Subject: Desktop glue dispensing robot

Hello,

We build small assembly machines and sell them through dealers. Their customers put silicone and UV-curing glue on small parts by hand. We want to offer them a desktop three-axis dispensing robot with two work tables, so that the operator reloads one while the other is being glued. We expect to sell 300 a year.

Each table takes 10 kg of parts and fixtures. The head should carry 5 kg of tooling, as some users will fit heavier tools later. We need 500 mm/s sideways and at the tables, and 200 mm/s up and down. Glue must reach a field of at least 160 x 340 mm on each table, on parts up to 100 mm tall, and beads should repeat within 0.05 mm.

It stands on an ordinary bench. With everything moving it has 900 x 900 mm of room and 700 mm of height. Two people carry it in, so keep it under 70 kg.

It runs from 230 V mains and from shop air at 5 to 6 bar, through 4 mm tube. Glue comes in black 10 cc barrels, pressed out at up to 5 bar. Barrels and tips have luer locks to ISO 80369-7. Our hand pendant needs an eight-pole, 16 mm panel socket with 24 V and RS-232.

Glue will drip, and it must not get into the guides. Flow must stop cleanly at the end of a bead, and also when power or air fails. The head must not drop when the power goes. The emergency stop follows IEC 60204-1.

Dealers do the repairs with hand tools. They must be able to change any seal that touches the glue without stripping the head, and to reach the electrics without taking the machine out of alignment.

Regards

## Design

**Two tables under one head**

The loads come first. A table with its tray weighs about 3 kg, so with 10 kg of parts a drive moves 13 kg. I want 500 mm/s within 0.15 s, which is 3.3 m/s² and 43 N. The head with its housing is about 4 kg, and with 5 kg of tooling it needs 30 N sideways.

One layout is a gantry travelling over two fixed beds. Beam, uprights, head and tooling come to about 20 kg, so the same acceleration takes 67 N, and the bridge would sweep over the operator's hands. I fix the bridge and move the tables instead. Each has its own drive, 234 mm from the other, and waits at the front while its neighbour works. The price is bench depth, because the trays run out 168 mm behind the rear panel. Nothing yet keeps hands off the working table or the head. Either pushes with up to 126 N, and the head presses down with up to 214 N, 157 N from its motor and 57 N of weight. A guard must leave only the waiting table open, through a door that unlocks once that table has stopped, and that keeps it still and the head from crossing over it until the door is shut; its size is to be worked out.

The saddle that carries a tray stands 43 mm ahead of the tray's middle. Centred, it would run off the rear of the deck before the tip reached the front of the tray. The tray's rear edge therefore overhangs the table plate by 168 mm. A 100 N point load there bends the 8 mm tray by 0.28 mm (FL³/3EI). Spread over the tray, the same load gives about 0.04 mm.

Each table runs on two 12 mm miniature rails with four blocks. With 98 N at the rear edge, 255 mm from the saddle's middle, the moment is 25 N m. Over 54 mm between blocks that is 463 N a pair, and the blocks are rated 2.84 kN.

Drips decide the saddle's shape. A fixed cover roofs rails and belt, and the saddle dips under its skirts and rises outside them. Seals would add friction, so only the blocks' wipers and this overlap keep glue out.

**Belts, and the one that holds a weight**

A screw of 10 mm lead would turn at 3,000 rpm for 500 mm/s, where a stepper has little torque left. A 20-tooth HTD 3M pulley feeds 60 mm a turn and needs 500 rpm. A NEMA 23 motor of 1.2 N m gives 126 N peak on it. I count on half at speed, 63 N, against the 43 N needed.

Z is harder: 5 kg plus a 0.8 kg slide weighs 57 N. With 20 teeth only 6 N would remain, so Z gets 16 teeth and 78 N. A belt doesn't hold by itself, so a spring-applied brake of 1.3 N m sits on the motor's shaft. At 7.64 mm radius it holds 170 N, three times the load.

Belt tension is a compromise. On X and Y, almost all of the 43 N can come off one strand, so I set 45 N. That puts 2 x 45 N x 15.5 mm = 1.4 N m on the motor's shaft, and I allow 1.5. Speeding up towards the motor adds at most 43 N for 0.15 s, up to 2.1 N m in all. That is over my limit, so a bearing beyond the pulley or a stronger motor shaft has to be worked out for X and Y, and the life of the motor's bearings is to be tested. On Z the load hangs on the same shaft, so I set 25 N, which gives 1.44 N m with full load at the top. Near the bottom the return strand keeps under 2 N. With full tooling I therefore limit Z to 0.5 m/s², which still reaches 200 mm/s in 40 mm. The brake's 170 N still slackens the return strand, and a belt that jumps teeth drops the head. A bearing between pulley and brake must carry the shaft so that the belt can be tighter; both are to be worked out.

All four axes share one tensioner plate, belt clamp, home flag and photo sensor. A polyurethane buffer takes a crash at each end. There are no encoders: a stalled axis loses its place until it homes again.

**The bridge**

The uprights are hollow 28 x 90 mm extrusions. The 30 N side force moves the beam about 0.004 mm if the joints are stiff (two columns, 12EI/L³ each, 305 mm free). Dowels set uprights, beam and head, so they go back where they were. Tooling at the tip stands 126 mm ahead of the X rail seats: 49 N makes 6.2 N m, or 147 N over the 42 mm between the rails.

At 300 a year I use 6063 extrusions for base sides, front, uprights, beam, Z housing and the covers over the slides. That asks for constant sections, with every difference sawn, drilled or milled in afterwards. Deck, trays and caps are cut from 6061 plate, carriages are milled, the other covers and the brackets are laser-cut steel, and valve parts are turned or milled from bar. The X and Z covers share one profile.

**Glue that stops when told**

Pulsing air into the barrel needs no valve in the glue, but the air above the glue grows as the barrel empties. The dose drifts and the tip dribbles. I put a needle valve at the tip. Air at 5 bar under a 12 mm piston lifts with 53 N against at most 27 N of spring. The needle rises 0.5 mm. Air shuts it again, and the spring shuts it alone once failing air drops below 2.5 bar. The solenoid valve's unpowered state is shut.

An open window between the air seal and the glue seal lets a leak drain into neither side. With two screws out, the fluid body slides off its guide and the glue seal lies open. Wetted metal is stainless, and the hardened needle seats on a 90-degree cone.

**Cables, hoses and the lid**

Power supplies, four drivers, relay and motion board stand on a tray in the base, wired from above. Leads for X and Z climb inside the left upright into the beam. Those of Z go on through a 15 x 20 mm drag chain with three air tubes. The barrel's tube bows forward to give slack for the Z stroke.

At a stop the valve shuts, the axes brake within 0.15 s, and a relay cuts motor power after 0.4 s, whatever the board does. The Z brake closes with the rail.

Assembly runs: sides, cross members and front; floor and feet; electrics and rear panel; bridge with X; head and valve; chain and air parts; deck with both Y drives; trays. The deck closes the base like a lid. Its leads have loops, so with the head raised and the dispensing tip taken off, it lifts off with both tables on it and the bridge stays put. With 0.2 mm of play on each side it could go back up to 0.4 mm from where it was, so a 4 mm dowel in each side's ledge locates it. The left one fits a round hole, the right one a slot along X, which forgives the distance between the sides. Both have 0.02 mm of play and stand 502 mm apart, 23 mm behind the tip. Under the tip the deck therefore goes back within 0.02 + 0.04 x 23 / 502 = 0.022 mm along X and 0.02 mm along Y. The deck's rear edge still touches the rear rail, though, and a tenth too much there would keep it off the dowels. The rail must be milled 0.2 mm narrower at its front. Its 14 screws go in from above, into threads in the ledges, and are free once the trays are pushed back. From below, with 15 mm feet, the dealer would have to prop the machine up or tip it, and work under 60 kg.

Rails, motors, belts, brake, power supplies, drivers, air parts, barrel and tips are bought to common sizes that a dealer can replace.

**Against the brief**

- Two tables, 10 kg each: met; block load as above. Heavy parts belong over the table plate.
- 5 kg at the head: met in normal running, with Z acceleration limited. An emergency stop on the way down puts 1.53 N m on the shaft, just over my limit, and slackens the return strand near the bottom; the shaft's bearing and a tighter belt must cure both, then the stop is to be tested.
- 500 and 200 mm/s: met by calculation, 63 N against 43 N and 78 N against 60 N, once the shafts of X and Y are relieved; motor torque at speed and the life of the motors' bearings to be tested.
- Field 160 x 340 mm: met at 178 x 380 mm with the middle fence unscrewed. With it on, the rear half is split.
- Parts 100 mm tall: met; the tip rises 118 mm over the tray.
- Repeat within 0.05 mm: to be tested. At 6,400 pulses a turn one pulse is 0.009 mm, but belts stretch.
- Room: about 800 x 804 mm with everything moving and 612 mm over the hoses, without the guard; whether the guard fits into 900 x 900 x 700 mm too is to be checked.
- Under 70 kg: I estimate 60 kg without the guard, which must stay under 10 kg; to be weighed with it.
- Mains, luer locks and pendant socket: met with a 230 V inlet fused at 4 A for 2 A, locks to ISO 80369-7 and a GX16-8 socket with 24 V and RS-232.
- Air: the 4 mm fittings take 10 bar against 6. That the barrel gets its 5 bar when the shop gives only 5 isn't shown; the loss through two regulators in series has to be worked out.
- Glue kept out of the guides: covered but not sealed; to be tested.
- Clean stop, also without power or air: the valve closes at once without power. If air fails slowly, glue runs until the spring wins below 2.5 bar (27 N on 106 mm²), so a pressure switch that cuts off the solenoid valve has to be worked out; the cut-off at the tip is to be tested.
- Head held without power: once closed, the brake holds a resting head with 170 N against 57 N. How far the head sinks before that isn't shown; the closing time has to be worked out against the time that the motor still holds. Catching full tooling on the move is missed: it slackens the return strand. The shaft's bearing and a tighter belt have to be worked out, and the catch then tested.
- IEC 60204-1 stop: designed as category 1; whether a single relay is reliable enough is to be worked out to ISO 13849-1, and the stop is to be tested.
- Glue seals within a dealer's reach: met; two screws free the needle's seal, and the nozzle and feed fittings unscrew to free theirs.
- Electrics reached without losing alignment: met by calculation, once the rear rail is 0.2 mm narrower. The dowels bring the deck back within 0.022 mm under the tip, along X as along Y, against the 0.05 mm asked of the beads.
- 300 a year: the processes suit it; not costed.

**Hands in reach and a slack belt**

Keeping hands off the moving parts is missed until the guard and its door are worked out. The guard, the shaft bearing on Z, the relief for the shafts of X and Y, the pressure switch and the narrower rear rail aren't in the model that follows, and all five hold up its release.

design.py (build123d, millimetres) builds the pieces and their assembly, and ends with product, the parts list, where each made piece names the folder of its shop programs. Its other words: bodies: what moves as one, the first standing still; joins: how the copies of a body hold; joints: a tree, each at 0 in the pose drawn; stops: copies that meet at the end of a range; loops: pins that close a linkage; couples: gears, screws, belts and cables; springs: their two ends; cables: drawn only; order: each copy with the way it comes from, and how far; show: about six seconds of the product at work; carries: the load of its use; yearly: how many are made in a year; spec: the ratings, loads, sizes and flows of such a product; drives: what moves each axis; tools: tool points with their payload. Part 1 of 5:

FILE: design.py
"""Desktop glue dispensing robot: a fixed bridge with X and Z over two Y tables, all four belt driven."""
import math
from collections import defaultdict
from functools import cache, partial
from itertools import product as combinations

from build123d import *


UP, DOWN, FRONT, BACK, LEFT, RIGHT = (0, 0, 1), (0, 0, -1), (0, -1, 0), (0, 1, 0), (-1, 0, 0), (1, 0, 0)
ABOVE, BELOW = (Align.CENTER, Align.CENTER, Align.MIN), (Align.CENTER, Align.CENTER, Align.MAX)
SIDES = (-1, 1)

# ---- Threads and screw heads (ISO 261, ISO 273, ISO 4762, ISO 7380, ISO 10642, ISO 228)
PITCH = {2: 0.4, 3: 0.5, 4: 0.7, 5: 0.8, 6: 1}
CLEARANCE = {2: 2.4, 3: 3.4, 4: 4.5, 5: 5.5, 6: 6.6, 8: 9}
COUNTERBORE = {3: 6, 4: 7.5, 5: 9.5, 6: 11}
CAP_HEAD = {2: (3.8, 2, 1.5), 3: (5.5, 3, 2.5), 4: (7, 4, 3), 5: (8.5, 5, 4), 6: (10, 6, 5)}  # diameter, height, key
BUTTON_HEAD = {3: (5.7, 1.65, 2), 4: (7.6, 2.2, 2.5), 5: (9.5, 2.75, 3)}
SUNK_HEAD = {3: (6.72, 2), 4: (8.96, 2.5), 5: (11.2, 3)}  # diameter, key
G18_D, G18_PITCH = 9.73, 0.907  # G1/8
DIE_R = 0.5  # corners of the extrusions
PLAY = 0.2  # between plates and the profiles that they lie in
PRESS, SLIP = 0.02, 0.02  # interference of the press fits; play of the fits that come apart
DOWELS = {4: 12, 3: 8}  # ISO 2338, diameter and length; half is pressed into one piece, half slips into the next

# ---- Base
BASE_X, BASE_L = 297, 538  # half the width over the sides' main faces; length of the sides
BASE_Z, DECK_Z = 15, 110  # underside and deck, over the bench
SIDE_W, SIDE_WALL = 23, 5
BAND, BAND_Z, BAND_TOP = 3.5, 34, 39  # the band along the foot of each side
SHOULDER = [(0, 101), (-2, 103), (-2, 106), (-9, 106), (-16, DECK_Z)]  # from the main face up to the rim
WEB_Z, WEB_T = (38, 97), 10  # webs that take the uprights' bolts
LEDGE_X, LEDGE_T = 245, 6  # ledge under the deck
FLANGE_X, FLANGE_T = 257, 6  # flange over the floor
DECK_T, DECK_X, DECK_Y = 12, BASE_X - SIDE_W - PLAY, (PLAY, 523)
LEDGE_Z = DECK_Z - DECK_T - LEDGE_T
DECK_SCREW_X, DECK_SCREW_Y = 251, (30, 150, 270, 390, 505)
DECK_SCREW_SINK, DECK_DOWEL_Y, DECK_DOWEL_SLOT = 6, 330, 5  # a dowel in each side, near the tip's line; the right one stands in a slot along x
DECK_THREAD, MOTOR_THREAD = {3: 8.5, 4: 8.1}, 6.5  # depths of the blind threads
REAR_RAIL_W = BASE_L - DECK_Y[1]
REAR_RAIL_Y = BASE_L - REAR_RAIL_W / 2
SHEET_T, BEND_R, FLOOR_T, CHASSIS_T = 2, 2, 3, 3  # rear panel and brackets; floor; electrical tray
FLANGE_Z = BASE_Z + FLOOR_T
FLOOR_X, FLOOR_SCREW_X, FLOOR_SCREW_Y, FOOT_Y = DECK_X - 0.5, 265.5, (160, 255, 350), (15, 520)
VENT, VENT_PITCH, VENT_COUNT, VENT_Y = (4, 40), 10, 30, 37  # air inlets in the floor
DECK_LIFT = 75  # how far the deck rises to come free
CROSS_X, CROSS_W, CROSS_T, CROSS_Y = 272.5, 30, 10, (115, 425)
CROSS_Z = FLANGE_Z + FLANGE_T
DUCT, DUCT_R, DUCT_Y, DUCT_Z = (22, 36), 8, 455, 67  # cable way from the base into the left upright

# ---- Front
FRONT_X, FRONT_CAP_T = 291.5, 4
SLOPE, CREST_Y, NOSE_Y, NOSE_R = 40, -6, -47.5, 6
NOSE_Z = DECK_Z - (CREST_Y - NOSE_Y) * math.tan(math.radians(SLOPE))
CHIN_Z, APRON_Y, APRON_Z = 57, -39, 55
SLOPE_T, APRON_T, NOSE_T = 4, 3, 8  # walls
FRONT_LEDGE_Y, FRONT_LEDGE_X, NOTCH_R, FRONT_FLANGE_Y, FLOOR_Y = 14, 241, 4, -20, -34
FRONT_SCREW_X, FRONT_LEDGE_SCREW_Y, FRONT_FLOOR_SCREW_Y = (-200, -40, 40, 200), 8, -25
FRONT_CAP_SCREWS = [(-5, 104.5), (-43.5, 71), (-43.5, 61), (-33.5, 21.5)]
PANEL_DOWN = 27.5  # from the crest down the slope to the row of buttons
PANEL = Pos(0, CREST_Y, DECK_Z) * Rot(SLOPE, 0, 0) * Pos(0, -PANEL_DOWN, 0)
OVERLAY = (580, 45, 0.5)
BUTTON_X, BUTTON_HOLE = (-174.5, 131, 170, 209), 16.2  # IEC 60947-5-1 size D16
STOP_X, STOP_HOLE = 248, 22.3  # IEC 60947-5-1 size D22
ROCKER_X, ROCKER_Z, ROCKER_CUT, ROCKER_R = 226, 36.5, (22, 19.2), 1.1

REAR = Plane((0, BASE_L, 0), x_dir=LEFT, z_dir=BACK).location
INLET_AT, FAN_AT, SOCKET_AT = (-215, 62), (0, 60), (200, 62)
INLET_CUT, INLET_SCREW_X = (27.5, 32), 20  # IEC 60320 C14
FAN_S, FAN_T, FAN_P, FAN_BORE, FAN_FLANGE = 60, 25, 50, 57, 4
CHASSIS_X, CHASSIS_Y, CHASSIS_LIP = 238, (64, 440), 12
CHASSIS_Z = CROSS_Z + CROSS_T
CHASSIS_SCREW_X = 220
SUPPLY, SUPPLY_AT, SUPPLY_HOLES = (215, 115, 30), (124, 345), list(combinations((-75, 75), (-25, 25)))  # LRS-350: four M4 on 150 x 50
LOGIC, LOGIC_AT, LOGIC_HOLES = (99, 82, 30), (180, 230), [(-26, 0), (29, 0)]  # LRS-50: two M3, 55 apart
DRIVER, DRIVER_HOLES = (118, 75.5, 34), 112
DRIVER_AT = {"y1": (-172, 215), "y2": (-46, 215), "x": (-172, 310), "z": (-46, 310)}
RELAY_AT, RELAY_HOLES = (75, 255), 60
FILTER_AT, FILTER_HOLES = (190, 140), 54
FUSE_BLOCK, FUSE_AT, FUSE_HOLES = (80, 120, 12), (86, 168), (66, 108)
SOLENOID_AT, SOLENOID_HOLES = (-185, 405), [(-8, -9), (8, -9)]
EARTH_AT, EARTH_BLOCK_AT, EARTH_BLOCK_HOLES = (205, 85), (110, 90), 72
DECK_EARTH, FRONT_EARTH_X, SIDE_EARTH, REAR_EARTH, FLOOR_EARTH = (185, 45), 165, (240, 62), (-165, 40), (200, 480)  # where the housing is bonded
BOARD, BOARD_AT, BOARD_HOLES, BOARD_LIFT = (160, 90, 1.6), (-40, 115), (75, 40), 10
PLUG_AT = {  # middles of the board's sockets
    "y1": (-62, 37), "y2": (-46, 37), "x": (-30, 37), "z": (-14, 37), "valve": (14, 37), "relay": (28, 37), "fan": (42, 37), "power": (59, 37),
    "home y1": (-62, -37), "home y2": (-49, -37), "home x": (-36, -37), "home z": (-23, -37),
    "button 1": (-11, -37), "button 2": (11, -37), "button 3": (22, -37), "button 4": (33, -37), "stop": (47, -37), "pendant": (63, -30),
    "rail": (-73, 5), "brake": (-73, -8)}

# ---- Belt drive, the same on every axis: x runs from motor to idler, z from the motor's flange
MOTOR_S, MOTOR_L, MOTOR_P, MOTOR_PILOT, MOTOR_FLANGE, SHAFT_D = 56.4, 56, 47.14, 38.1, 5, 8  # NEMA 23
MOTOR_PLUG, MOTOR_PLUG_Z = (15.8, 10.5, 8.5), 46.4  # JST VH, 4 ways: 10 A, cores of 0.33 to 1.25 mm2
BELT_PITCH, BELT_W, BELT_Z, TEETH, Z_TEETH = 3, 15, 15.5, 20, 16  # HTD 3M; Z lifts its load with smaller wheels
BELT_BACK, BELT_LAND, BELT_TOOTH = 0.8, 0.38, [(0.5, 1.15), (1.05, 0)]  # from the pitch line; half a tooth
PITCH_R = {teeth: teeth * BELT_PITCH / (2 * math.pi) for teeth in (TEETH, Z_TEETH)}
WHEEL_W, WHEEL_FLANGE, WHEEL_D, PULLEY_HUB = 18.5, 1, {TEETH: 21, Z_TEETH: 18}, 4.25
WALL_T, TROUGH_W = 7, 27  # the wall that carries the drive, and the trough that the belt runs in
PULLEY_HOLE, WINDOW, WINDOW_R = 24, (27, 23), 8
IDLER_BORE, IDLER_RING, IDLER_L = 5, 6.9, 19  # inner rings of the idler's bearings, with the sleeve between them
AXLE_D, AXLE_SPIGOT, AXLE_SPIGOT_L, AXLE_THREAD = 8, 6, 7.8, 7
TENSIONER, TENSIONER_X = (38, 30, 8), -30
LOCK_X, LOCK_Y, LOCK_SLOT = -22, 9, 9.5
JACK, JACK_X, JACK_Y = (8, 30, 8), -39, 10
DRAW_Y, DRAW_THREAD = 7, 14  # on Z a screw draws the tensioner from below
HOLDER, HOLDER_Y, HOLDER_Z = (18, 16, 18), -3.35, 28
HOLDER_SCREW, HOLDER_ROOF = (5.5, -0.7), BELT_Z + BELT_W / 2 - HOLDER_Z
JAW_T, JAW_WEDGE, JAW_LIFT, JAW_GROOVE = 7, 8, 1, (2, 1.2)  # thickness at its top, angle of its back, room to be drawn up
JAW_SCREW_Y, JAW_SCREW_SINK, KEY_HOLE = 5, 2, 2.6  # a key reaches the screw through the carriage
BUFFER_D, BUFFER_H, Z_BUFFER_H, BUFFER_STUD = 10, 12, 6, 6
SENSOR_L, SENSOR_H, SENSOR_SCREW_Y, SENSOR_GAP = 6, 13, 7.5, 6  # SENSOR_GAP: to the carriage as it meets its buffer, which gives 5 at most
SENSOR_LEAD_X, LEAD_HOLE = -1.5, 6.5
FLAG_T, FLAG_L, FLAG_W, FLAG_ROOT, FLAG_HOLE = 1, 13, 14.5, (3.5, 6), 8.5  # its blade passes through the sensor, and in a crash on into a hole
FLAG_PLATE_Z, FLAG_BLADE_Z, FLAG_SCREW_Y, FLAG_SCREW_Z = (1.5, 8), (-3, 4), (5.5, 11.5), 4.5
RAILS = {  # width, height, waist, pitch, counterbore; block: width, length, steel length, height, gap, holes along and across, thread
    12: (12, 8, 10, 25, 4.5, 27, 34.7, 21.7, 13, 3, 15, 20, 3.5),
    9: (9, 6.5, 7.4, 20, 3.5, 20, 39.9, 29.9, 10, 2, 16, 15, 3)}

# ---- Y units, from the middle of their table on the deck
Y_X, Y_MID, Y_STROKE = 117, 252.5, (-180, 200)  # Y_STROKE: the saddle's middle at both buffers
SADDLE_Y = -36  # where the saddle stands under its tray
Y_TRAVEL = tuple(end - SADDLE_Y for end in Y_STROKE)  # the tip covers the tray from 23.5 to 403.5
Y_MOTOR, Y_SPAN, Y_SENSOR_X = 228, 450, -25.5
Y_RAIL_X, Y_RAIL_L, Y_BLOCK_Y, RAIL_SEAT, RAIL_SEAT_W, RAIL_SEAT_R = 24.5, 480, 27, 1, 13, 3.5
Y_RAIL_Y = sum(Y_STROKE) / 2
RAIL_SEAT_X, RAIL_SEAT_L = Y_RAIL_X + (RAIL_SEAT_W - RAILS[12][0]) / 2, Y_RAIL_L + 2 * RAIL_SEAT_R
TROUGH_L = Y_SPAN + TROUGH_W + 2
Y_COVER_X, Y_COVER_H, Y_COVER_Y, Y_SKIRT_Z = 47, 24, (-247, 267), 7.5
Y_COVER_T, Y_SKIRT_T, Y_BOSS = 2, 2.5, (39.5, 16)
Y_FLUTES_X = (-30, -12, 12, 30)
Y_CAP_T, Y_CAP_TOP, Y_CAP_LOW = 3, (43, 19.5), (34.5, 6)
END_BLOCK, END_BLOCK_SCREW_X, Y_BUFFER_Z = (76, 10, 22), 14, 16.5
SADDLE_L, SADDLE_X, SADDLE_H = 90, 58, 25
SADDLE_BRIDGE, SADDLE_LEG, SADDLE_TROUGH, SADDLE_LOW = (38.5, 21), (43.5, 15), (49, 6.5), 1
BELT_WAY, BELT_WAY_Z, HOLDER_POCKET = 11.6, HOLDER_Z - DECK_T, (26, 24, 3)
TABLE, TABLE_Y, TABLE_SCREW = (120, 132, 8), 21, (53.5, 38)  # from the saddle's middle
TRAY, TRAY_AT = (192, 424, 8), (-88, -205)  # TRAY_AT: its front left corner, from which the tray's sizes count
NEST_D, NEST_CHAMFER = 25, 1.5
NESTS = [(113, 63.5), (113, 110.5), *[(155, y) for y in (63.5, 110.5, 177, 236, 300, 353)]]
GROOVE_W, GROOVE_DEEP, GROOVE_END, GROOVES = 4, 1.5, 188, [(81, 28), (81, 145.5), (92, 264), (92, 389)]
TRAY_SCREWS = list(combinations((58, 100), (163, 247)))
TRAY_M4 = [(29, 145), (16, 318), (8, 225)]
TRAY_M3 = [(30, 262), (45, 194), (59, 220), (69, 215), (95, 283), (95, 346), (173, 231), (173, 287), (173, 311), (176, 339)]
TRAY_SLOTS, TRAY_SLOT_L = [(58, 140), (33, 248)], 14
FENCE_T, FENCE_H, TAB_T, TAB_H = 8, 22, 5, 42
FENCES = {  # tabs from end to end; the screws from below
    "Side fence": ([(0, 27), (69, 99), (141, 168)], (14, 154)),
    "Rear fence": ([(0, 31), (77, 115), (161, 192)], (16, 176)),
    "Middle fence": ([(0, 64), (97, 120), (153, 199)], (62, 182))}
FENCE_AT = [("Side fence", Pos(0, 197, 0) * Rot(0, 0, -90)), ("Side fence", Pos(0, 416, 0) * Rot(0, 0, -90)),
            ("Rear fence", Pos(*TRAY[:2], 0) * Rot(0, 0, 180)), ("Middle fence", Pos(91, 217, 0) * Rot(0, 0, 90))]
MIDDLE_FENCE_HOLES = (40, 108.5)

# ---- Bridge
BRIDGE_Y, X_Z = 410, 442.5  # front of the uprights; height of the X axis
UPRIGHT, UPRIGHT_Z = (28, 90), (18, 483)
UPRIGHT_IN, UPRIGHT_WALL, UPRIGHT_WEB = 6, 5, 8  # walls
UPRIGHT_GROOVE_Y, UPRIGHT_GROOVE = (18, 72), (3, 1)
UPRIGHT_BOLT_Y, BEAM_BOLT_Y, BEAM_BOLT_Z = (10, 80), (35, 78), 34
UPRIGHT_DOWEL_Y = 44
UPRIGHT_CAP_T, UPRIGHT_CAP_SCREW_X = 3, (8, 20)
TOP_DUCT, TOP_DUCT_AT = (18, 32), (58.5, 461)  # cable way from the left upright into the beam
BEAM_D, BEAM_Z, BEAM_FLANGE = 106, 40.5, 4
BEAM_SEAT_Y, BEAM_SEAT_T, BEAM_BACK_Y, BEAM_RIB = 23, 6, 48.5, 4
BEAM_BOSS, BEAM_BOSS_Z, RAIL_RIDGE = 10, 29, 1  # each X rail lies against a ridge
TRACK_W, TRACK_Z = 46, BEAM_Z + UPRIGHT_CAP_T  # the chain's track is level with the uprights' caps
REAR_COVER_T, REAR_COVER_SCREW_X = 1, (-270, -90, 90, 225)
STRIP_COVER, STRIP_BEVEL, FLUTE_PITCH, FLUTE_COUNT = (62, 4), 1.5, 4, 5  # the profile that covers X and Z
X_COVER_X, X_COVER_SCREW = 324, (320, 18)
X_MOTOR, X_SPAN, X_RAIL_Z, X_RAIL_L, X_BLOCK_X, X_SENSOR_Z = 268, 549, 21, 580, 17.5, 25.5
HEAD_X, X_TRAVEL = -80, 250
CARRIAGE_L, CARRIAGE_T, CARRIAGE_ARM, CARRIAGE_D, CARRIAGE_Z = 70, 8, (31.8, 35.8), 26, 54
CARRIAGE_RIB, CARRIAGE_SCREW, X_HOLDER_X, X_BUFFER_Y = 7, (29, 48.5), -6, 1
X_BLOCK_Y = BEAM_SEAT_Y - RAILS[12][8]

# ---- Drag chain 15 x 20
LINKS, LINK_PITCH, LINK_W, LINK_H, LINK_IN = 25, 26, 27, 20, (20, 15)
LINK_BEND, LINK_PLAY, CHAIN_SAG = 55, 2, 3  # degrees from link to link: forward (R28) and backward; slope of the upper run
CHAIN_Y, CHAIN_START_X, CHAIN_END = 472.5, -226, (40, 556)  # CHAIN_END: from the head's middle, and over the bench
CHAIN_Z = X_Z + TRACK_Z + LINK_H / 2
CHAIN_FOOT_X, CHAIN_FOOT_Y, CHAIN_HEAD_Y, CHAIN_FOOT_T = -21, 18, 5, 2.5  # screws of both ends
CHAIN_SLOT, CHAIN_SLOT_X = (36, 16), CHAIN_START_X - 16
FIRST_MOVING_LINK = 9

# ---- Z unit, from the lower rear edge of its body
HEAD_Y, HEAD_Z = BRIDGE_Y + X_BLOCK_Y - CARRIAGE_D, 320
Z_BODY, Z_SIDE_T, Z_PAD = (76, 34.5, 240), 3, 11
Z_FLUTES_Y = (-9, -25)
Z_MOTOR, Z_SPAN, Z_RAIL_X, Z_RAIL_L, Z_RAIL_Z, Z_SEAT_W = 211.5, 195, 23, 175, 91.5, 10
Z_SEAT_X, Z_SEAT_L = Z_RAIL_X + (Z_SEAT_W - RAILS[9][0]) / 2, Z_RAIL_L + 2 * RAIL_SEAT_R
Z_BUFFER_Y, Z_POST_L, Z_SENSOR_X, Z_HOLDER_Z = -36, 12, 24, 9
BRAKE_D, BRAKE_T, BRAKE_PCD, BRAKE_Z, BRAKE_SINK = 56, 14, 50, 30, 4  # on the motor's shaft, in the drive's frame
BRAKE_BRIDGE, BRAKE_WAY_Y, BRAKE_WAY_Z, BRAKE_SHAFT_HOLE = ((-28, 16.5), (-30, 30)), (-13.5, 17), 25.5, 10
BRAKE_BRIDGE_SCREW, BRAKE_POST = (-8, 22), (-17, 24.5)
Z_CAP_T, Z_CAP_D, Z_CAP_SCREW, Z_COVER_SCREW_X = 6, 45, (18, -5), 17
Z_TONGUE = (15, 8.5)  # of the bottom cap, under the tensioner
HOOD, HOOD_T, HOOD_TOP, HOOD_SCREW_Y = (62, 59, 67), 1.5, 247, (7, 50)  # the motor's cover
HOOD_SLOT, HOOD_SLOT_PITCH, HOOD_SLOTS, HOOD_SLOT_Z = (40, 3), 6, 6, 214.5
HOOD_LEAD_HOLE = 7.2  # the cable bushes hold in the chain's bracket and pass the cover with play
TOP_CAP_H, TOP_CAP_STEP_Y = 9, 3
LEAD_GROOVE, LEAD_GROOVE_X, LEAD_GROOVE_Y, BRACKET_SCREW_X = (6, 4), 5, -41, 20
SLIDER_Z, Z_TRAVEL = 148.5, (-117, 3)  # the tip comes down to 2 under the tray's face
SLIDER_L, SLIDER_X, SLIDER_PAD_X, SLIDER_Y, EAR_X = 51, 41.5, 34, (-16, -24, -35), 32
Z_BELT_WAY, Z_HOLDER_POCKET = 9.5, (22, 24, 3)
PLATE_T, PLATE_Z, PLATE_TAPER_Z, PLATE_TIP_X, PLATE_R = 8, (-154.5, 45), -77.5, 17, 4  # from the slider's middle
PLATE_SCREW_X, PLATE_PITCH, PLATE_ROWS = 36.5, 18, (2, 1, 0, -1, -2, -3)
PLATE_GRID_X, PLATE_GRID_Z, PLATE_TOP_HOLES = 19.25, (20, 4, -12, -28, -44), [(-18, 33.5), (-9, 33.5)]
PLATE_DOWEL_X, PLATE_DOWEL_ROWS = 37, (0.5, 1.5, -0.5, -1.5)  # one row for each height that the plate can be set to

# ---- Needle valve, from the joint between its air body and its fluid body
VALVE_S, VALVE_Z = 18, -137.5  # VALVE_Z: from the slider's middle
MOUNT, MOUNT_Z, MOUNT_SCREW_Z = (22, 15, 57), -17, (9, 34)
MOUNT_DOWEL_Z = (-11, 26)
AIR_H, AIR_CAP_H, AIR_CHAMFER, CAP_NOTCH, CAP_NOTCH_R = 40, 10, 1, 4, 2.5
FLUID_H, FLUID_BOSS, FLUID_HOLE = 23, (14, 5), (5, -3)
WEEP, WEEP_Z, WEEP_R = (12, 7.5), 3, 1.6
VALVE_SCREW_X, FLUID_SCREW_Z, AIR_SCREW_Z, CAP_SCREW_XY = 6, -6, 15, 6.75
LIFT_PORT_Z, SHUT_PORT_Z, FEED_Z, PORT_DEEP = 18.5, 45, -13, 4.5
CYLINDER_D, CYLINDER_Z, PISTON_Z, PISTON_H, PISTON_BOSS, AIR_ROOM = 12, 21, 23, 6, (6, 3), (8.5, 16)
LEAD_IN, LEAD_IN_L, LEAD_IN_ROUNDS = 15, 1.3, (1, 0.2)  # the cylinder's mouth (ISO 3601-2): angle, length, radii of its lower and upper edge
CAP_SEAL_SEAT = 15.2  # for the O-ring 13 x 1 round that mouth
GUIDE_D, GUIDE_Z, GUIDE_PLAY, GUIDE_WEEP, GLAND = 8, (-3, 13), 0.03, 4.5, (5.6, 1.9)  # the glands squeeze their rings by 13 percent
NEEDLE_D, NEEDLE_WAY, DRIFT_WAY, STROKE, SEAT_Z, SEAT_D, NOZZLE_BORE = 3, 3.4, 3.9, 0.5, -16, 3.4, 2
PILOT_D, PILOT_L = 9.5, 2  # centres the nozzle's seat on the needle
FACE_SEAL, AIR_WAY = 0.75, (4.7, 1.8)  # depth of the seats for 1 mm O-rings; passage in the cap
RETURN_OD, RETURN_WIRE, RETURN_FREE, RETURN_COILS = 9, 1, 16.5, 5  # 25 N as fitted
KNOB_D, KNOB_H, KNOB_EDGE, LOCK_RING_H = 10, 9, 0.5, 5
STROKE_THREAD_Z, CAP_TAP, LARGE_WASHER_T = 44, 6.8, 0.8  # below its thread the stroke screw is a plain pin
RELIEF, FINE_RELIEF, NOZZLE_RELIEF_R, STROKE_RELIEF_R = 1.5, 1.3, 2.35, 1.55  # thread reliefs
HEX_AF, NOZZLE_HEX_Z, SLEEVE_D, COLLAR_Z, HUB_Z = 10, (-27.5, -23.3), 7.5, -34, (-52.5, -49)
LUER_D, LUER_L, LUER_TAPER, LUER_IN, LUER_PROUD, LUER_LOCK_D = 4, 7.5, 0.06, 5, 2.1, 7.8  # ISO 80369-7 lock: the cone, how far it enters and stands out of its collar, the thread
LUER_GRIP = LUER_IN - LUER_PROUD  # the length of thread by which a collar draws its hub onto the cone
NOZZLE_TAP, OUTLET_TAP, FEED_TAP, PLUG_TAP = 6, 4.2, 5.9, 4.7  # depths of the threads in the glue way
FEED_L, FEED_BORE, FEED_SHOULDER, BARREL_Y = 37, 2, 4.5, -38
BARREL_SEAT, BARREL_SEAT_L, BARREL_TAP = 4, 13, 3.2  # a flat on the feed tube for the gasket of the luer adapter
BARREL_D, BARREL_Z, TIP_Z = 20.5, (2, 82), -65

# ---- Air service on the left upright
REGULATOR_X, REGULATOR_S, NECK_D, NECK_Z = -352, 34, 26, 12
REGULATOR_AT, SERVICE_AT, OILER_Y = (455, 411), (472, 279), -40  # y and z; the lubricator stands in front of the filter
AIR_BRACKET, AIR_BRACKET_SCREW = (46, 36, 38), (11, -18)
AIR_HOLE_Z, TUBE_D = DUCT_Z - 10, 4


# ================================================================ Features that many pieces share
def facing(way, points):
    """Places on a face that looks along way, for holes and for the screws that go into them."""
    return [Plane(point, z_dir=way).location for point in points]


def grid(xs, ys, zs):
    """All points of a pattern; each coordinate is one number or several."""
    return list(combinations(*[v if isinstance(v, (list, tuple)) else [v] for v in (xs, ys, zs)]))


def both(size, middle=0):
    return (middle - size, middle + size)


def block(xs, ys, zs, mode=Mode.ADD):
    with Locations((sum(xs) / 2, sum(ys) / 2, sum(zs) / 2)):
        Box(abs(xs[1] - xs[0]), abs(ys[1] - ys[0]), abs(zs[1] - zs[0]), mode=mode)


def drilled(d, depth):
    Cylinder(d / 2, depth, align=BELOW, mode=Mode.SUBTRACT)


def tapped(m, depth):
    """A blind thread, drilled three pitches deeper."""
    drilled(m, depth)
    drilled(m - PITCH[m], depth + 3 * PITCH[m])


def counterbored(m, sink, depth):
    drilled(CLEARANCE[m], depth)
    drilled(COUNTERBORE[m], sink)


def countersunk(m, depth):
    drilled(CLEARANCE[m], depth)
    Cone(CLEARANCE[m] / 2, SUNK_HEAD[m][0] / 2, (SUNK_HEAD[m][0] - CLEARANCE[m]) / 2, align=BELOW, mode=Mode.SUBTRACT)


def dowel_hole(d, fit, wall=0):
    """Reamed through a wall, or blind over a deeper drilling."""
    drilled(d + fit, wall or DOWELS[d] / 2 + 1)
    if not wall:
        drilled(d - 0.2, DOWELS[d] / 2 + 1.5)


def outline(points, radius=DIE_R):
    """A closed outline with round corners; a third number in a point is that corner's own radius."""
    with BuildSketch() as shape:
        Polygon(*[point[:2] for point in points], align=None)
        for x, y, *own in points:
            if r := own[0] if own else radius:
                fillet(shape.vertices().sort_by_distance((x, y, 0))[0], r)
    return shape.sketch


def symmetric(half):
    return half + [(-x, *rest) for x, *rest in reversed(half)]


def turned(points):
    """A body of revolution about z, from (radius, height) points."""
    with BuildPart() as body:
        with BuildSketch(Plane.XZ):
            Polygon(*points, align=None)
        revolve()
    return body.part


def hexagon(across, z, height, turn=0):
    with BuildSketch(Plane.XY.offset(z)) as flats:
        RegularPolygon(across / 2, 6, major_radius=False, rotation=turn)
    return extrude(flats.sketch, height, mode=Mode.PRIVATE)


def angle_section(out, down, t, r):
    """Sheet bent square: the outer corner at the origin, one leg along +x and one along -y."""
    return outline([(0, 0, r + t), (0, -down), (t, -down), (t, -t, r), (out, -t), (out, 0)], 0)


def channel_section(half, high, t, r):
    """Sheet bent to a U that stands on y = 0."""
    return outline([(-half, 0, r + t), (half, 0, r + t), (half, high), (half - t, high), (half - t, t, r), (t - half, t, r), (t - half, high), (-half, high)], 0)


def rail_holes(size, length):
    pitch = RAILS[size][3]
    count = int((length - 10) // pitch) + 1
    return [(k - (count - 1) / 2) * pitch for k in range(count)]


def block_holes(size, along, across):
    """Holes of all guide blocks of a carriage, along and across the rails."""
    return [a + s * RAILS[size][10] / 2 for a in along for s in SIDES], [a + s * RAILS[size][11] / 2 for a in both(across) for s in SIDES]


def drive_seat(drive, span, thread, jack=True):
    """Pilot bore, pulley hole, idler window and threads for one belt drive."""
    with Locations(drive):
        with Locations(Rot(180, 0, 0)):
            drilled(MOTOR_PILOT + 0.1, 2)
            drilled(PULLEY_HOLE, WALL_T)
        with Locations(facing(DOWN, grid(both(MOTOR_P / 2), both(MOTOR_P / 2), 0))):
            tapped(4, thread)
        with Locations(facing(DOWN, grid(span + LOCK_X, both(LOCK_Y), 0))):
            drilled(4, WALL_T)
        if jack:
            with Locations(facing(DOWN, grid(span + JACK_X, both(JACK_Y), 0))):
                drilled(3, WALL_T)
    with BuildSketch(Plane(drive * Pos(span, 0, 0))) as window:
        RectangleRounded(*WINDOW, WINDOW_R)
    extrude(window.sketch, WALL_T, mode=Mode.SUBTRACT)


SENSOR_SCREWS = grid(-SENSOR_L / 2, both(SENSOR_SCREW_Y), 0)
FLAG_SCREWS = grid(0, FLAG_SCREW_Y, FLAG_SCREW_Z)
HOLDER_SCREWS = grid(both(HOLDER_SCREW[0]), HOLDER_SCREW[1], 0)


def sensor_seat(sensor, wall, lead=0):
    with Locations(sensor):
        with Locations(SENSOR_SCREWS):
            tapped(3, wall)
        if lead:
            with Locations((SENSOR_LEAD_X, 0, 0)):
                drilled(LEAD_HOLE, lead)


def flag_seat(flag):
    with Locations(flag):
        with Locations(facing(RIGHT, FLAG_SCREWS)):
            tapped(3, 5)


def holder_seat(holder, wall, sink=0):
    """Through the carriage over the belt holder: its two screws, countersunk or sunk so deep, and the hole for the key."""
    with Locations(holder * Pos(0, 0, wall)):
        with Locations(HOLDER_SCREWS):
            if sink:
                counterbored(3, sink, wall)
            else:
                countersunk(3, wall)
        with Locations((0, JAW_SCREW_Y)):
            drilled(KEY_HOLE, wall)


# Each axis in its own frame: the drive, the sensor on the bed, the flag and the belt holder on the carriage, and the buffers, which take a crash end-on
Y_BLOCK_Z = RAILS[12][8] - RAIL_SEAT
Y_DRIVE = Pos(0, Y_MOTOR, -DECK_T) * Rot(0, 0, -90)
Y_SENSOR = Pos(Y_SENSOR_X, Y_STROKE[0] - SADDLE_L / 2 - SENSOR_GAP, 0) * Rot(0, 0, 90)
Y_FLAG = Pos(Y_SENSOR_X, -SADDLE_L / 2, Y_BLOCK_Z) * Rot(0, 0, -90)
Y_HOLDER = Pos(0, 0, BELT_WAY_Z) * Rot(0, 0, -90)
Y_BUFFER = facing(BACK, [(Y_RAIL_X, END_BLOCK[1], Y_BUFFER_Z)])[0]
Y_ENDS = [Pos(0, Y_COVER_Y[0], 0), Pos(0, Y_COVER_Y[1], 0) * Rot(0, 0, 180)]
CARRIAGE_RIB_Y = BEAM_BACK_Y - HOLDER_Z - X_BLOCK_Y
X_DRIVE = Plane((X_MOTOR, BEAM_BACK_Y, 0), x_dir=LEFT, z_dir=FRONT).location
X_SENSOR = Plane((-X_TRAVEL - CARRIAGE_L / 2 - SENSOR_GAP, BEAM_SEAT_Y, X_SENSOR_Z), x_dir=RIGHT, z_dir=FRONT).location
X_FLAG = Plane((-CARRIAGE_L / 2, 0, X_SENSOR_Z), x_dir=LEFT, z_dir=FRONT).location
X_HOLDER = Plane((X_HOLDER_X, CARRIAGE_RIB_Y, 0), x_dir=LEFT, z_dir=FRONT).location
X_BUFFERS = [facing((s, 0, 0), [(s * CARRIAGE_L / 2, X_BUFFER_Y, 0)])[0] for s in SIDES]
Z_BLOCK_Y = RAIL_SEAT - Z_PAD - RAILS[9][8]
SLIDER_HOLDER_Y = -HOLDER_Z - Z_BLOCK_Y
Z_DRIVE = Plane((0, 0, Z_MOTOR), x_dir=DOWN, z_dir=FRONT).location
Z_SENSOR = Plane((Z_SENSOR_X, -Z_PAD, SLIDER_Z + Z_TRAVEL[1] + SLIDER_L / 2 + SENSOR_GAP), x_dir=DOWN, z_dir=FRONT).location
Z_FLAG = Plane((Z_SENSOR_X, 0, SLIDER_L / 2), x_dir=UP, z_dir=FRONT).location
Z_HOLDER = Plane((PITCH_R[Z_TEETH] - PITCH_R[TEETH], SLIDER_HOLDER_Y, Z_HOLDER_Z), x_dir=DOWN, z_dir=FRONT).location
Z_BUFFER, Z_POST = Pos(0, Z_BUFFER_Y, 0), facing(RIGHT, [(BRAKE_BRIDGE[0][1], *BRAKE_POST)])[0]


# ================================================================ Base
def side_section():
    ledge, flange, top = LEDGE_X - BASE_X, FLANGE_X - BASE_X, DECK_Z - DECK_T
    with BuildSketch() as section:
        add(outline([(-SIDE_W, BASE_Z), (BAND, BASE_Z), (BAND, BAND_Z, 1), (0, BAND_TOP, 1), *[(*p, 1) for p in SHOULDER], (-SIDE_W, DECK_Z),
                     (-SIDE_W, top, 0.4), (ledge, top), (ledge, LEDGE_Z), (-SIDE_W, LEDGE_Z, 2),
                     (-SIDE_W, CROSS_Z, 0.4), (flange, CROSS_Z), (flange, FLANGE_Z), (-SIDE_W, FLANGE_Z, 0.4)]))
        for low, high in ((CROSS_Z - 2, WEB_Z[0] - WEB_T / 2), (WEB_Z[0] + WEB_T / 2, WEB_Z[1] - WEB_T / 2)):
            with Locations((-SIDE_W / 2, (low + high) / 2)):
                RectangleRounded(SIDE_W - 2 * SIDE_WALL, high - low, 2, mode=Mode.SUBTRACT)
    return section.sketch


@cache
def make_side_right():
    with BuildPart() as side:
        with BuildSketch(Plane.XZ):
            add(side_section())
        extrude(amount=-BASE_L)
        block((0, BAND), (BRIDGE_Y - PLAY / 2, BRIDGE_Y + UPRIGHT[1] + PLAY / 2), (BASE_Z, BAND_TOP + 1), Mode.SUBTRACT)  # locates the upright
        with Locations(facing(RIGHT, grid(0, [BRIDGE_Y + y for y in UPRIGHT_BOLT_Y], WEB_Z))):
            tapped(6, 16)
        with Locations(facing(RIGHT, grid(0, BRIDGE_Y + UPRIGHT_DOWEL_Y, WEB_Z))):
            dowel_hole(4, -PRESS)
        with Locations(facing(BACK, grid(-SIDE_W / 2, BASE_L, WEB_Z))):
            tapped(4, 10)
        with Locations(facing(DOWN, grid(DECK_SCREW_X - BASE_X, DECK_SCREW_Y, LEDGE_Z))):
            drilled(4, LEDGE_T)
        with Locations(facing(DOWN, grid(DECK_SCREW_X - BASE_X, REAR_RAIL_Y, LEDGE_Z))):
            drilled(CLEARANCE[4], LEDGE_T)
        with Locations(facing(DOWN, grid(DECK_SCREW_X - BASE_X, DECK_DOWEL_Y, LEDGE_Z))):
            dowel_hole(4, -PRESS, LEDGE_T)
        with Locations(facing(DOWN, grid(FLOOR_SCREW_X - BASE_X, FLOOR_SCREW_Y, FLANGE_Z))):
            drilled(4, FLANGE_T)
        with Locations(facing(DOWN, grid(FLOOR_SCREW_X - BASE_X, FOOT_Y, FLANGE_Z))):
            drilled(CLEARANCE[8], FLANGE_T)
        with Locations(facing(DOWN, grid(FLOOR_SCREW_X - BASE_X, CROSS_Y, FLANGE_Z))):
            countersunk(5, FLANGE_T)
        with Locations(facing(LEFT, [(-SIDE_W, *SIDE_EARTH)])):
            drilled(4, SIDE_WALL)
    return side.part


def make_side_left():
    with BuildPart() as side:
        add(mirror(make_side_right(), Plane.YZ, mode=Mode.PRIVATE))
        with BuildSketch(Plane.YZ):
            with Locations((DUCT_Y, DUCT_Z)):
                RectangleRounded(*DUCT, DUCT_R)
        extrude(amount=SIDE_W, mode=Mode.SUBTRACT)
    return side.part


FRONT_FACE = [(0, DECK_Z), (CREST_Y, DECK_Z, NOSE_R), (NOSE_Y, NOSE_Z, NOSE_R), (NOSE_Y, CHIN_Z, 2), (APRON_Y, APRON_Z, 1), (APRON_Y, BASE_Z)]


def front_section():
    def under_slope(y):
        return DECK_Z - (CREST_Y - y) * math.tan(math.radians(SLOPE)) - SLOPE_T / math.cos(math.radians(SLOPE))

    apron, nose, crest, boss = APRON_Y + APRON_T, NOSE_Y + NOSE_T, -9, (-29, 26)
    return outline([*FRONT_FACE, (FLOOR_Y - PLAY, BASE_Z), (FLOOR_Y - PLAY, FLANGE_Z, 0.4), (FRONT_FLANGE_Y, FLANGE_Z), (FRONT_FLANGE_Y, CROSS_Z),
                    (boss[0], CROSS_Z), boss, (apron, boss[1]), (apron, APRON_Z + 4, 1), (nose, APRON_Z + 6, 1), (nose, under_slope(nose), 2),
                    (crest, under_slope(crest)), (crest, DECK_Z - DECK_T, 1), (crest + 4, LEDGE_Z, 1),
                    (FRONT_LEDGE_Y, LEDGE_Z), (FRONT_LEDGE_Y, DECK_Z - DECK_T), (0, DECK_Z - DECK_T, 0.4)])


def control_holes(depth):
    with Locations(grid(BUTTON_X, 0, 0)):
        drilled(BUTTON_HOLE, depth)
    with Locations((STOP_X, 0, 0)):
        drilled(STOP_HOLE, depth)


def make_front():
    with BuildPart() as front:
        with BuildSketch(Plane.YZ):
            add(front_section())
        extrude(amount=FRONT_X, both=True)
        with BuildSketch(Plane.XY.offset(LEDGE_Z)):  # the ledge stops short of the sides' ledges
            with Locations([(s * FRONT_X, FRONT_LEDGE_Y) for s in SIDES]):
                RectangleRounded(2 * (FRONT_X - FRONT_LEDGE_X), 2 * FRONT_LEDGE_Y, NOTCH_R)
        extrude(amount=LEDGE_T + 1, mode=Mode.SUBTRACT)
        with Locations(PANEL):
            control_holes(SLOPE_T)
        with BuildSketch(Plane.XZ.offset(-APRON_Y)):
            with Locations((ROCKER_X, ROCKER_Z)):
                RectangleRounded(*ROCKER_CUT, ROCKER_R)
        extrude(amount=-APRON_T, mode=Mode.SUBTRACT)
        with Locations(facing(DOWN, grid(FRONT_SCREW_X, FRONT_LEDGE_SCREW_Y, LEDGE_Z))):
            drilled(4, LEDGE_T)
        with Locations(facing(DOWN, grid(FRONT_SCREW_X, FRONT_FLOOR_SCREW_Y, FLANGE_Z))):
            drilled(4, FLANGE_T)
        with Locations(facing(DOWN, [(FRONT_EARTH_X, FRONT_LEDGE_SCREW_Y, LEDGE_Z)])):
            drilled(4, LEDGE_T)
        for s in SIDES:
            with Locations(facing((s, 0, 0), [(s * FRONT_X, y, z) for y, z in FRONT_CAP_SCREWS])):
                tapped(3, 8)
    return front.part


@cache
def make_front_cap_right():
    with BuildPart() as cap:
        with BuildSketch(Plane.YZ):
            add(outline([*FRONT_FACE, (0, BASE_Z)]))
        extrude(amount=FRONT_CAP_T)
        with Locations(facing(RIGHT, [(FRONT_CAP_T, y, z) for y, z in FRONT_CAP_SCREWS])):
            countersunk(3, FRONT_CAP_T)
    return cap.part


def make_front_cap_left():
    with BuildPart() as cap:
        add(mirror(make_front_cap_right(), Plane.YZ, mode=Mode.PRIVATE))
    return cap.part


def make_overlay():
    with BuildPart() as overlay:
        with BuildSketch():
            RectangleRounded(*OVERLAY[:2], 1)
        extrude(amount=OVERLAY[2])
        with Locations((0, 0, OVERLAY[2])):
            control_holes(OVERLAY[2])
    return overlay.part


DECK_SCREWS = grid(both(DECK_SCREW_X), DECK_SCREW_Y, 0) + grid(FRONT_SCREW_X, FRONT_LEDGE_SCREW_Y, 0)


def make_deck():
    with BuildPart() as deck:
        block(both(DECK_X), DECK_Y, (-DECK_T, 0))
        with Locations(DECK_SCREWS):
            counterbored(4, DECK_SCREW_SINK, DECK_T)
        with Locations(facing(DOWN, [(*DECK_EARTH, -DECK_T)])):
            tapped(4, DECK_THREAD[4])
        with Locations(facing(DOWN, [(-DECK_SCREW_X, DECK_DOWEL_Y, -DECK_T)])):
            dowel_hole(4, SLIP)
        with BuildSketch(Plane.XY.offset(-DECK_T)):  # slot for the right dowel
            with Locations((DECK_SCREW_X, DECK_DOWEL_Y)):
                SlotOverall(DECK_DOWEL_SLOT, 4 + SLIP)
        extrude(amount=DOWELS[4] / 2 + 1, mode=Mode.SUBTRACT)
        for unit in (Pos(s * Y_X, Y_MID, 0) for s in SIDES):
            with BuildSketch(Plane(unit)):  # trough for the belt
                with Locations((0, Y_MOTOR - Y_SPAN / 2)):
                    RectangleRounded(TROUGH_W, TROUGH_L, WINDOW_R)
            extrude(amount=WALL_T - DECK_T, mode=Mode.SUBTRACT)
            with BuildSketch(Plane(unit)):  # seats; each rail lies against the inner shoulder
                with Locations(grid(both(RAIL_SEAT_X), Y_RAIL_Y, 0)):
                    RectangleRounded(RAIL_SEAT_W, RAIL_SEAT_L, RAIL_SEAT_R)
            extrude(amount=-RAIL_SEAT, mode=Mode.SUBTRACT)
            drive_seat(unit * Y_DRIVE, Y_SPAN, MOTOR_THREAD)
            sensor_seat(unit * Y_SENSOR, 6, DECK_T)
            with Locations(unit):
                with Locations(grid(both(Y_RAIL_X), [Y_RAIL_Y + y for y in rail_holes(12, Y_RAIL_L)], 0)):
                    tapped(3, DECK_THREAD[3])
                with Locations(Y_ENDS):
                    with Locations(grid(both(END_BLOCK_SCREW_X), END_BLOCK[1] / 2, 0)):
                        tapped(4, DECK_THREAD[4])
    return deck.part


def make_rear_rail():
    with BuildPart() as rail:
        Box(2 * DECK_X, REAR_RAIL_W, DECK_T, align=ABOVE)
        with Locations(facing(DOWN, grid(both(DECK_SCREW_X), 0, 0))):
            tapped(4, DECK_THREAD[4])
    return rail.part


@cache
def make_cross_member():
    with BuildPart() as member:
        Box(2 * CROSS_X, CROSS_W, CROSS_T, align=BELOW)
        with Locations(grid(both(FLOOR_SCREW_X), 0, 0)):
            drilled(5, CROSS_T)
        with Locations(grid(both(CHASSIS_SCREW_X), 0, 0)):
            drilled(4, CROSS_T)
    return member.part


FLOOR_SCREWS = grid(both(FLOOR_SCREW_X), FLOOR_SCREW_Y, 0) + grid(FRONT_SCREW_X, FRONT_FLOOR_SCREW_Y, 0)
FEET = grid(both(FLOOR_SCREW_X), FOOT_Y, 0)


def make_floor():
    with BuildPart() as floor:
        with BuildSketch():
            add(outline(symmetric([(FRONT_X - PLAY, FLOOR_Y), (FRONT_X - PLAY, -1), (FLOOR_X, -1, 1), (FLOOR_X, BASE_L - PLAY)]), 3))  # its ears close the nose
            with Locations((0, VENT_Y)):
                with GridLocations(VENT_PITCH, 0, VENT_COUNT, 1):
                    SlotOverall(VENT[1], VENT[0], rotation=90, mode=Mode.SUBTRACT)
            with Locations(FLOOR_SCREWS, FLOOR_EARTH):
                Circle(CLEARANCE[4] / 2, mode=Mode.SUBTRACT)
            with Locations(FEET):
                Circle(CLEARANCE[8] / 2, mode=Mode.SUBTRACT)
        extrude(amount=FLOOR_T)
    return floor.part


REAR_SCREWS = grid(both(BASE_X - SIDE_W / 2), WEB_Z, SHEET_T)
FAN_SCREWS = grid(both(FAN_P / 2, FAN_AT[0]), both(FAN_P / 2, FAN_AT[1]), SHEET_T)
INLET_SCREWS = grid(both(INLET_SCREW_X, INLET_AT[0]), INLET_AT[1], SHEET_T)


def make_rear_panel():
    with BuildPart() as panel:
        with BuildSketch():
            add(outline(symmetric([(BASE_X, BASE_Z), (BASE_X, SHOULDER[0][1]), (BASE_X + SHOULDER[-1][0], DECK_Z)]), 2))
            with Locations(INLET_AT):
                RectangleRounded(*INLET_CUT, 1.5, mode=Mode.SUBTRACT)
            with Locations(SOCKET_AT):
                Circle(BUTTON_HOLE / 2, mode=Mode.SUBTRACT)
            for x in range(-24, 25, 6):  # the fan's guard
                with Locations((FAN_AT[0] + x, FAN_AT[1])):
                    SlotOverall(round(2 * math.sqrt((FAN_BORE / 2) ** 2 - x ** 2)), VENT[0], rotation=90, mode=Mode.SUBTRACT)
        extrude(amount=SHEET_T)
        with Locations(REAR_SCREWS, FAN_SCREWS, (*REAR_EARTH, SHEET_T)):
            drilled(CLEARANCE[4], SHEET_T)
        with Locations(INLET_SCREWS):
            drilled(CLEARANCE[3], SHEET_T)
    return panel.part


def around(middle, dx, dy=0, z=0):
    """The holes of a unit that stands on the electrical tray."""
    return grid(both(dx / 2, middle[0]), both(dy / 2, middle[1]) if dy else middle[1], z)


SOLENOID_SCREWS, SUPPLY_SCREWS, LOGIC_SCREWS = ([(at[0] + x, at[1] + y, 0) for x, y in holes] for at, holes in (
    (SOLENOID_AT, SOLENOID_HOLES), (SUPPLY_AT, SUPPLY_HOLES), (LOGIC_AT, LOGIC_HOLES)))
DRIVER_SCREWS = [point for at in DRIVER_AT.values() for point in around(at, DRIVER_HOLES)]
CASE_SCREWS = around(RELAY_AT, RELAY_HOLES) + around(FILTER_AT, FILTER_HOLES) + around(FUSE_AT, *FUSE_HOLES)
CHASSIS_SCREWS = grid(both(CHASSIS_SCREW_X), CROSS_Y, 0)
BOARD_SCREWS = grid((0, *both(BOARD_HOLES[0])), both(BOARD_HOLES[1]), 0)
STANDOFFS = [(BOARD_AT[0] + x, BOARD_AT[1] + y, 0) for x, y, z in BOARD_SCREWS]


def make_electrical_tray():
    with BuildPart() as tray:
        with BuildSketch(Plane((0, CHASSIS_Y[0], -CHASSIS_T), x_dir=RIGHT, z_dir=FRONT)):
            add(channel_section(CHASSIS_X, CHASSIS_LIP + CHASSIS_T, CHASSIS_T, CHASSIS_T))
        extrude(amount=CHASSIS_Y[0] - CHASSIS_Y[1])
        with Locations(CHASSIS_SCREWS, SUPPLY_SCREWS, (*EARTH_AT, 0)):
            drilled(CLEARANCE[4], CHASSIS_T)
        with Locations(LOGIC_SCREWS):
            drilled(CLEARANCE[3], CHASSIS_T)
        with Locations(DRIVER_SCREWS, CASE_SCREWS, STANDOFFS, SOLENOID_SCREWS, around(EARTH_BLOCK_AT, EARTH_BLOCK_HOLES)):
            drilled(3, CHASSIS_T)
    return tray.part


def make_motion_board():
    with BuildPart() as board:
        with BuildSketch():
            Rectangle(*BOARD[:2])
            with Locations(BOARD_SCREWS):
                Circle(1.6, mode=Mode.SUBTRACT)
        extrude(amount=BOARD[2])
    return board.part


# ================================================================ Belt drive
IDLER_Z = both(IDLER_L / 2, BELT_Z)
AXLE_TOP, AXLE_SEAT_R = IDLER_Z[1] - 0.2, (IDLER_BORE - SLIP) / 2  # the idler slips on, and a screw clamps its inner rings to the shoulder
AXLE_FOOT = [((AXLE_SPIGOT + PRESS) / 2 - 0.4, -AXLE_SPIGOT_L), ((AXLE_SPIGOT + PRESS) / 2, 0.8 - AXLE_SPIGOT_L), ((AXLE_SPIGOT + PRESS) / 2, 0), (AXLE_D / 2, 0)]
AXLE_HEAD = [(AXLE_D / 2, IDLER_Z[0] - 1), (IDLER_RING / 2, IDLER_Z[0] - 1), (IDLER_RING / 2, IDLER_Z[0]),
             (AXLE_SEAT_R, IDLER_Z[0]), (AXLE_SEAT_R, AXLE_TOP - 0.3), (AXLE_SEAT_R - 0.3, AXLE_TOP)]


@cache
def make_idler_axle():
    with BuildPart() as axle:
        with BuildSketch(Plane.XZ):
            Polygon((0, -AXLE_SPIGOT_L), *AXLE_FOOT, *AXLE_HEAD, (0, AXLE_TOP), align=None)
        revolve()
        with Locations((0, 0, AXLE_TOP)):
            tapped(3, AXLE_THREAD)
        with Locations(facing(DOWN, [(0, 0, -AXLE_SPIGOT_L)])):  # a screw draws the shoulder onto the tensioner
            tapped(4, AXLE_THREAD)
    return axle.part


@cache
def make_tensioner():
    with BuildPart() as plate:
        with BuildSketch():
            with Locations((TENSIONER_X + TENSIONER[0] / 2, 0)):
                Rectangle(*TENSIONER[:2])
            with Locations(grid(LOCK_X, both(LOCK_Y), 0)):
                SlotOverall(LOCK_SLOT, CLEARANCE[4], mode=Mode.SUBTRACT)
        extrude(amount=-TENSIONER[2])
        drilled(AXLE_SPIGOT, TENSIONER[2])
        with Locations(facing(RIGHT, [(TENSIONER_X + TENSIONER[0], DRAW_Y, -TENSIONER[2] / 2)])):
            tapped(4, DRAW_THREAD)
    return plate.part


@cache
def make_jack_block():
    with BuildPart() as jack:
        Box(*JACK, align=BELOW)
        with Locations(grid(0, both(JACK_Y), 0)):
            drilled(CLEARANCE[3], JACK[2])
        with Locations(facing(LEFT, [(-JACK[0] / 2, 0, -JACK[2] / 2)])):
            drilled(4, JACK[0])
    return jack.part


# The belt clamp, from the holder's top: a screw draws the wedge-shaped jaw up, which presses the belt against the holder's wall
JAW_Y, JAW_Z, HOLDER_WALL_Y = PITCH_R[TEETH] - BELT_LAND, (-HOLDER[2], HOLDER_ROOF - JAW_LIFT), round(PITCH_R[TEETH] + BELT_BACK, 2)

JAW_GROOVES_X = [(k + 0.5) * BELT_PITCH - HOLDER[0] / 2 for k in range(HOLDER[0] // BELT_PITCH)]


def on_wedge(z):
    return JAW_Y - JAW_T + (z - JAW_Z[1]) * math.tan(math.radians(JAW_WEDGE)), z


@cache
def make_belt_holder():
    with BuildPart() as holder:
        block(both(HOLDER[0] / 2), (HOLDER_Y, HOLDER_Y + HOLDER[1]), (-HOLDER[2], 0))
        with BuildSketch(Plane.YZ):
            Polygon(on_wedge(JAW_Z[0]), (HOLDER_WALL_Y, JAW_Z[0]), (HOLDER_WALL_Y, HOLDER_ROOF), on_wedge(HOLDER_ROOF), align=None)
        extrude(amount=HOLDER[0] / 2, both=True, mode=Mode.SUBTRACT)
        with Locations(HOLDER_SCREWS):
            tapped(3, 7)
        with Locations((0, JAW_SCREW_Y)):
            counterbored(3, JAW_SCREW_SINK, -HOLDER_ROOF)
    return holder.part


@cache
def make_belt_jaw():
    width, depth = JAW_GROOVE
    with BuildPart() as jaw:
        with BuildSketch(Plane.YZ):
            Polygon(on_wedge(JAW_Z[0]), (JAW_Y, JAW_Z[0]), (JAW_Y, JAW_Z[1]), on_wedge(JAW_Z[1]), align=None)
        extrude(amount=HOLDER[0] / 2, both=True)
        with BuildSketch():  # takes the belt's teeth
            with Locations(grid(JAW_GROOVES_X, JAW_Y, 0)):
                SlotOverall(2 * depth, width, rotation=90)
        extrude(amount=JAW_Z[0], mode=Mode.SUBTRACT)
        with Locations((0, JAW_SCREW_Y, JAW_Z[1])):
            drilled(3, JAW_Z[1] - JAW_Z[0])
    return jaw.part


@cache
def make_home_flag():
    with BuildPart() as flag:
        with BuildSketch(Plane((0, -FLAG_T / 2, FLAG_PLATE_Z[1]), x_dir=RIGHT, z_dir=DOWN)):
            add(angle_section(FLAG_ROOT[1], FLAG_W + FLAG_T / 2, FLAG_T, FLAG_T))
        extrude(amount=FLAG_PLATE_Z[1] - FLAG_PLATE_Z[0])
        block((FLAG_ROOT[0], FLAG_L), both(FLAG_T / 2), FLAG_BLADE_Z)
        with Locations(facing(LEFT, FLAG_SCREWS)):
            drilled(CLEARANCE[3], FLAG_T)
    return flag.part


# ================================================================ Y units
def y_cover_section():
    with BuildSketch() as section:
        add(outline(symmetric([(Y_COVER_X, Y_COVER_H, 1.5), (Y_COVER_X, Y_SKIRT_Z, 1), (Y_COVER_X - Y_SKIRT_T, Y_SKIRT_Z, 1),
                               (Y_COVER_X - Y_SKIRT_T, Y_BOSS[1]), (*Y_BOSS, 1), (Y_BOSS[0], Y_COVER_H - Y_COVER_T)])))
        with Locations(grid(Y_FLUTES_X, Y_COVER_H + 0.7, 0)):
            Circle(1, mode=Mode.SUBTRACT)
    return section.sketch


@cache
def make_y_cover():
    with BuildPart() as cover:
        with BuildSketch(Plane.XZ.offset(-Y_COVER_Y[0])):
            add(y_cover_section())
        extrude(amount=Y_COVER_Y[0] - Y_COVER_Y[1])
        with Locations(Y_ENDS):
            with Locations(facing(FRONT, grid(both(Y_CAP_TOP[0]), 0, Y_CAP_TOP[1]))):
                tapped(3, 7)
    return cover.part


Y_CAP_SCREWS = grid(both(Y_CAP_TOP[0]), -Y_CAP_T, Y_CAP_TOP[1]) + grid(both(Y_CAP_LOW[0]), -Y_CAP_T, Y_CAP_LOW[1])


@cache
def make_y_cap():
    with BuildPart() as cap:
        with BuildSketch(Plane.XZ):
            RectangleRounded(2 * Y_COVER_X, Y_COVER_H, 1.5, align=(Align.CENTER, Align.MIN))
        extrude(amount=Y_CAP_T)
        with Locations(facing(FRONT, Y_CAP_SCREWS)):
            drilled(CLEARANCE[3], Y_CAP_T)
    return cap.part


@cache
def make_end_block():
    with BuildPart() as end:
        block(both(END_BLOCK[0] / 2), (0, END_BLOCK[1]), (0, END_BLOCK[2]))
        with Locations(grid(both(END_BLOCK_SCREW_X), END_BLOCK[1] / 2, END_BLOCK[2])):
            counterbored(4, 9, END_BLOCK[2])
        with Locations(facing(FRONT, grid(both(Y_CAP_LOW[0]), 0, Y_CAP_LOW[1]))):
            drilled(3, END_BLOCK[1])
        with Locations(Y_BUFFER):
            drilled(4, END_BLOCK[1])
        with Locations(facing(BACK, [(Y_SENSOR_X, END_BLOCK[1], Y_BLOCK_Z + sum(FLAG_BLADE_Z) / 2)])):
            drilled(FLAG_HOLE, END_BLOCK[1])
    return end.part


SADDLE_SCREWS = grid(*reversed(block_holes(12, both(Y_BLOCK_Y), Y_RAIL_X)), SADDLE_BRIDGE[1])
TABLE_SCREWS, TABLE_DOWELS = grid(both(TABLE_SCREW[0]), both(TABLE_SCREW[1]), 0), grid(both(TABLE_SCREW[0]), 0, 0)


def saddle_section():
    """It bridges the rails, dips under the cover's skirts and rises outside them."""
    (bridge, top), (leg, knee), (riser, trough) = SADDLE_BRIDGE, SADDLE_LEG, SADDLE_TROUGH
    return outline(symmetric([(bridge, top), (bridge, knee), (leg, knee), (leg, trough), (riser, trough), (riser, SADDLE_H), (SADDLE_X, SADDLE_H),
                              (SADDLE_X, SADDLE_LOW), (bridge, SADDLE_LOW), (bridge, Y_BLOCK_Z), (BELT_WAY, Y_BLOCK_Z), (BELT_WAY, BELT_WAY_Z)]), 0)


@cache
def make_saddle():
    with BuildPart() as saddle:
        with BuildSketch(Plane.XZ):
            add(saddle_section())
        extrude(amount=SADDLE_L / 2, both=True)
        with BuildSketch(Plane.XY.offset(Y_BLOCK_Z)):
            RectangleRounded(*HOLDER_POCKET)
        extrude(amount=BELT_WAY_Z - Y_BLOCK_Z, mode=Mode.SUBTRACT)
        with Locations(SADDLE_SCREWS):
            counterbored(3, 4, SADDLE_BRIDGE[1] - Y_BLOCK_Z)
        holder_seat(Y_HOLDER, SADDLE_BRIDGE[1] - BELT_WAY_Z)
        with Locations((0, 0, SADDLE_H)):
            with Locations(TABLE_SCREWS):
                tapped(4, 10)
            with Locations(TABLE_DOWELS):
                dowel_hole(4, -PRESS)
        flag_seat(Y_FLAG)
    return saddle.part


@cache
def make_table_plate():
    with BuildPart() as plate:
        with BuildSketch():
            with Locations((0, TABLE_Y)):
                RectangleRounded(*TABLE[:2], 3)
        extrude(amount=-TABLE[2])
        with Locations(TABLE_SCREWS):
            counterbored(4, 4.5, TABLE[2])
        with Locations(TABLE_DOWELS):
            dowel_hole(4, SLIP, TABLE[2])
        with Locations([(TRAY_AT[0] + x, TRAY_AT[1] - SADDLE_Y + y) for x, y in TRAY_SCREWS]):
            drilled(4, TABLE[2])
    return plate.part


FENCE_SCREWS = [(place * Pos(x, FENCE_T / 2, 0)).position for name, place in FENCE_AT for x in FENCES[name][1]]


@cache
def make_tray():
    with BuildPart() as tray:
        block((0, TRAY[0]), (0, TRAY[1]), (-TRAY[2], 0))
        with Locations(NESTS):
            drilled(NEST_D, TRAY[2])
            Cone(NEST_D / 2, NEST_D / 2 + NEST_CHAMFER, NEST_CHAMFER, align=BELOW, mode=Mode.SUBTRACT)
        with BuildSketch():
            for x, y in GROOVES:
                with Locations(((x + GROOVE_END) / 2, y)):
                    SlotOverall(GROOVE_END - x, GROOVE_W)
            with Locations(TRAY_SLOTS):
                SlotOverall(TRAY_SLOT_L, GROOVE_W, rotation=90)
        extrude(amount=-GROOVE_DEEP, mode=Mode.SUBTRACT)
        with Locations(TRAY_SCREWS):
            countersunk(4, TRAY[2])
        with Locations(FENCE_SCREWS):
            drilled(CLEARANCE[4], TRAY[2])
        with Locations(TRAY_M4):
            drilled(4, TRAY[2])
        with Locations(TRAY_M3):
            drilled(3, TRAY[2])
    return tray.part
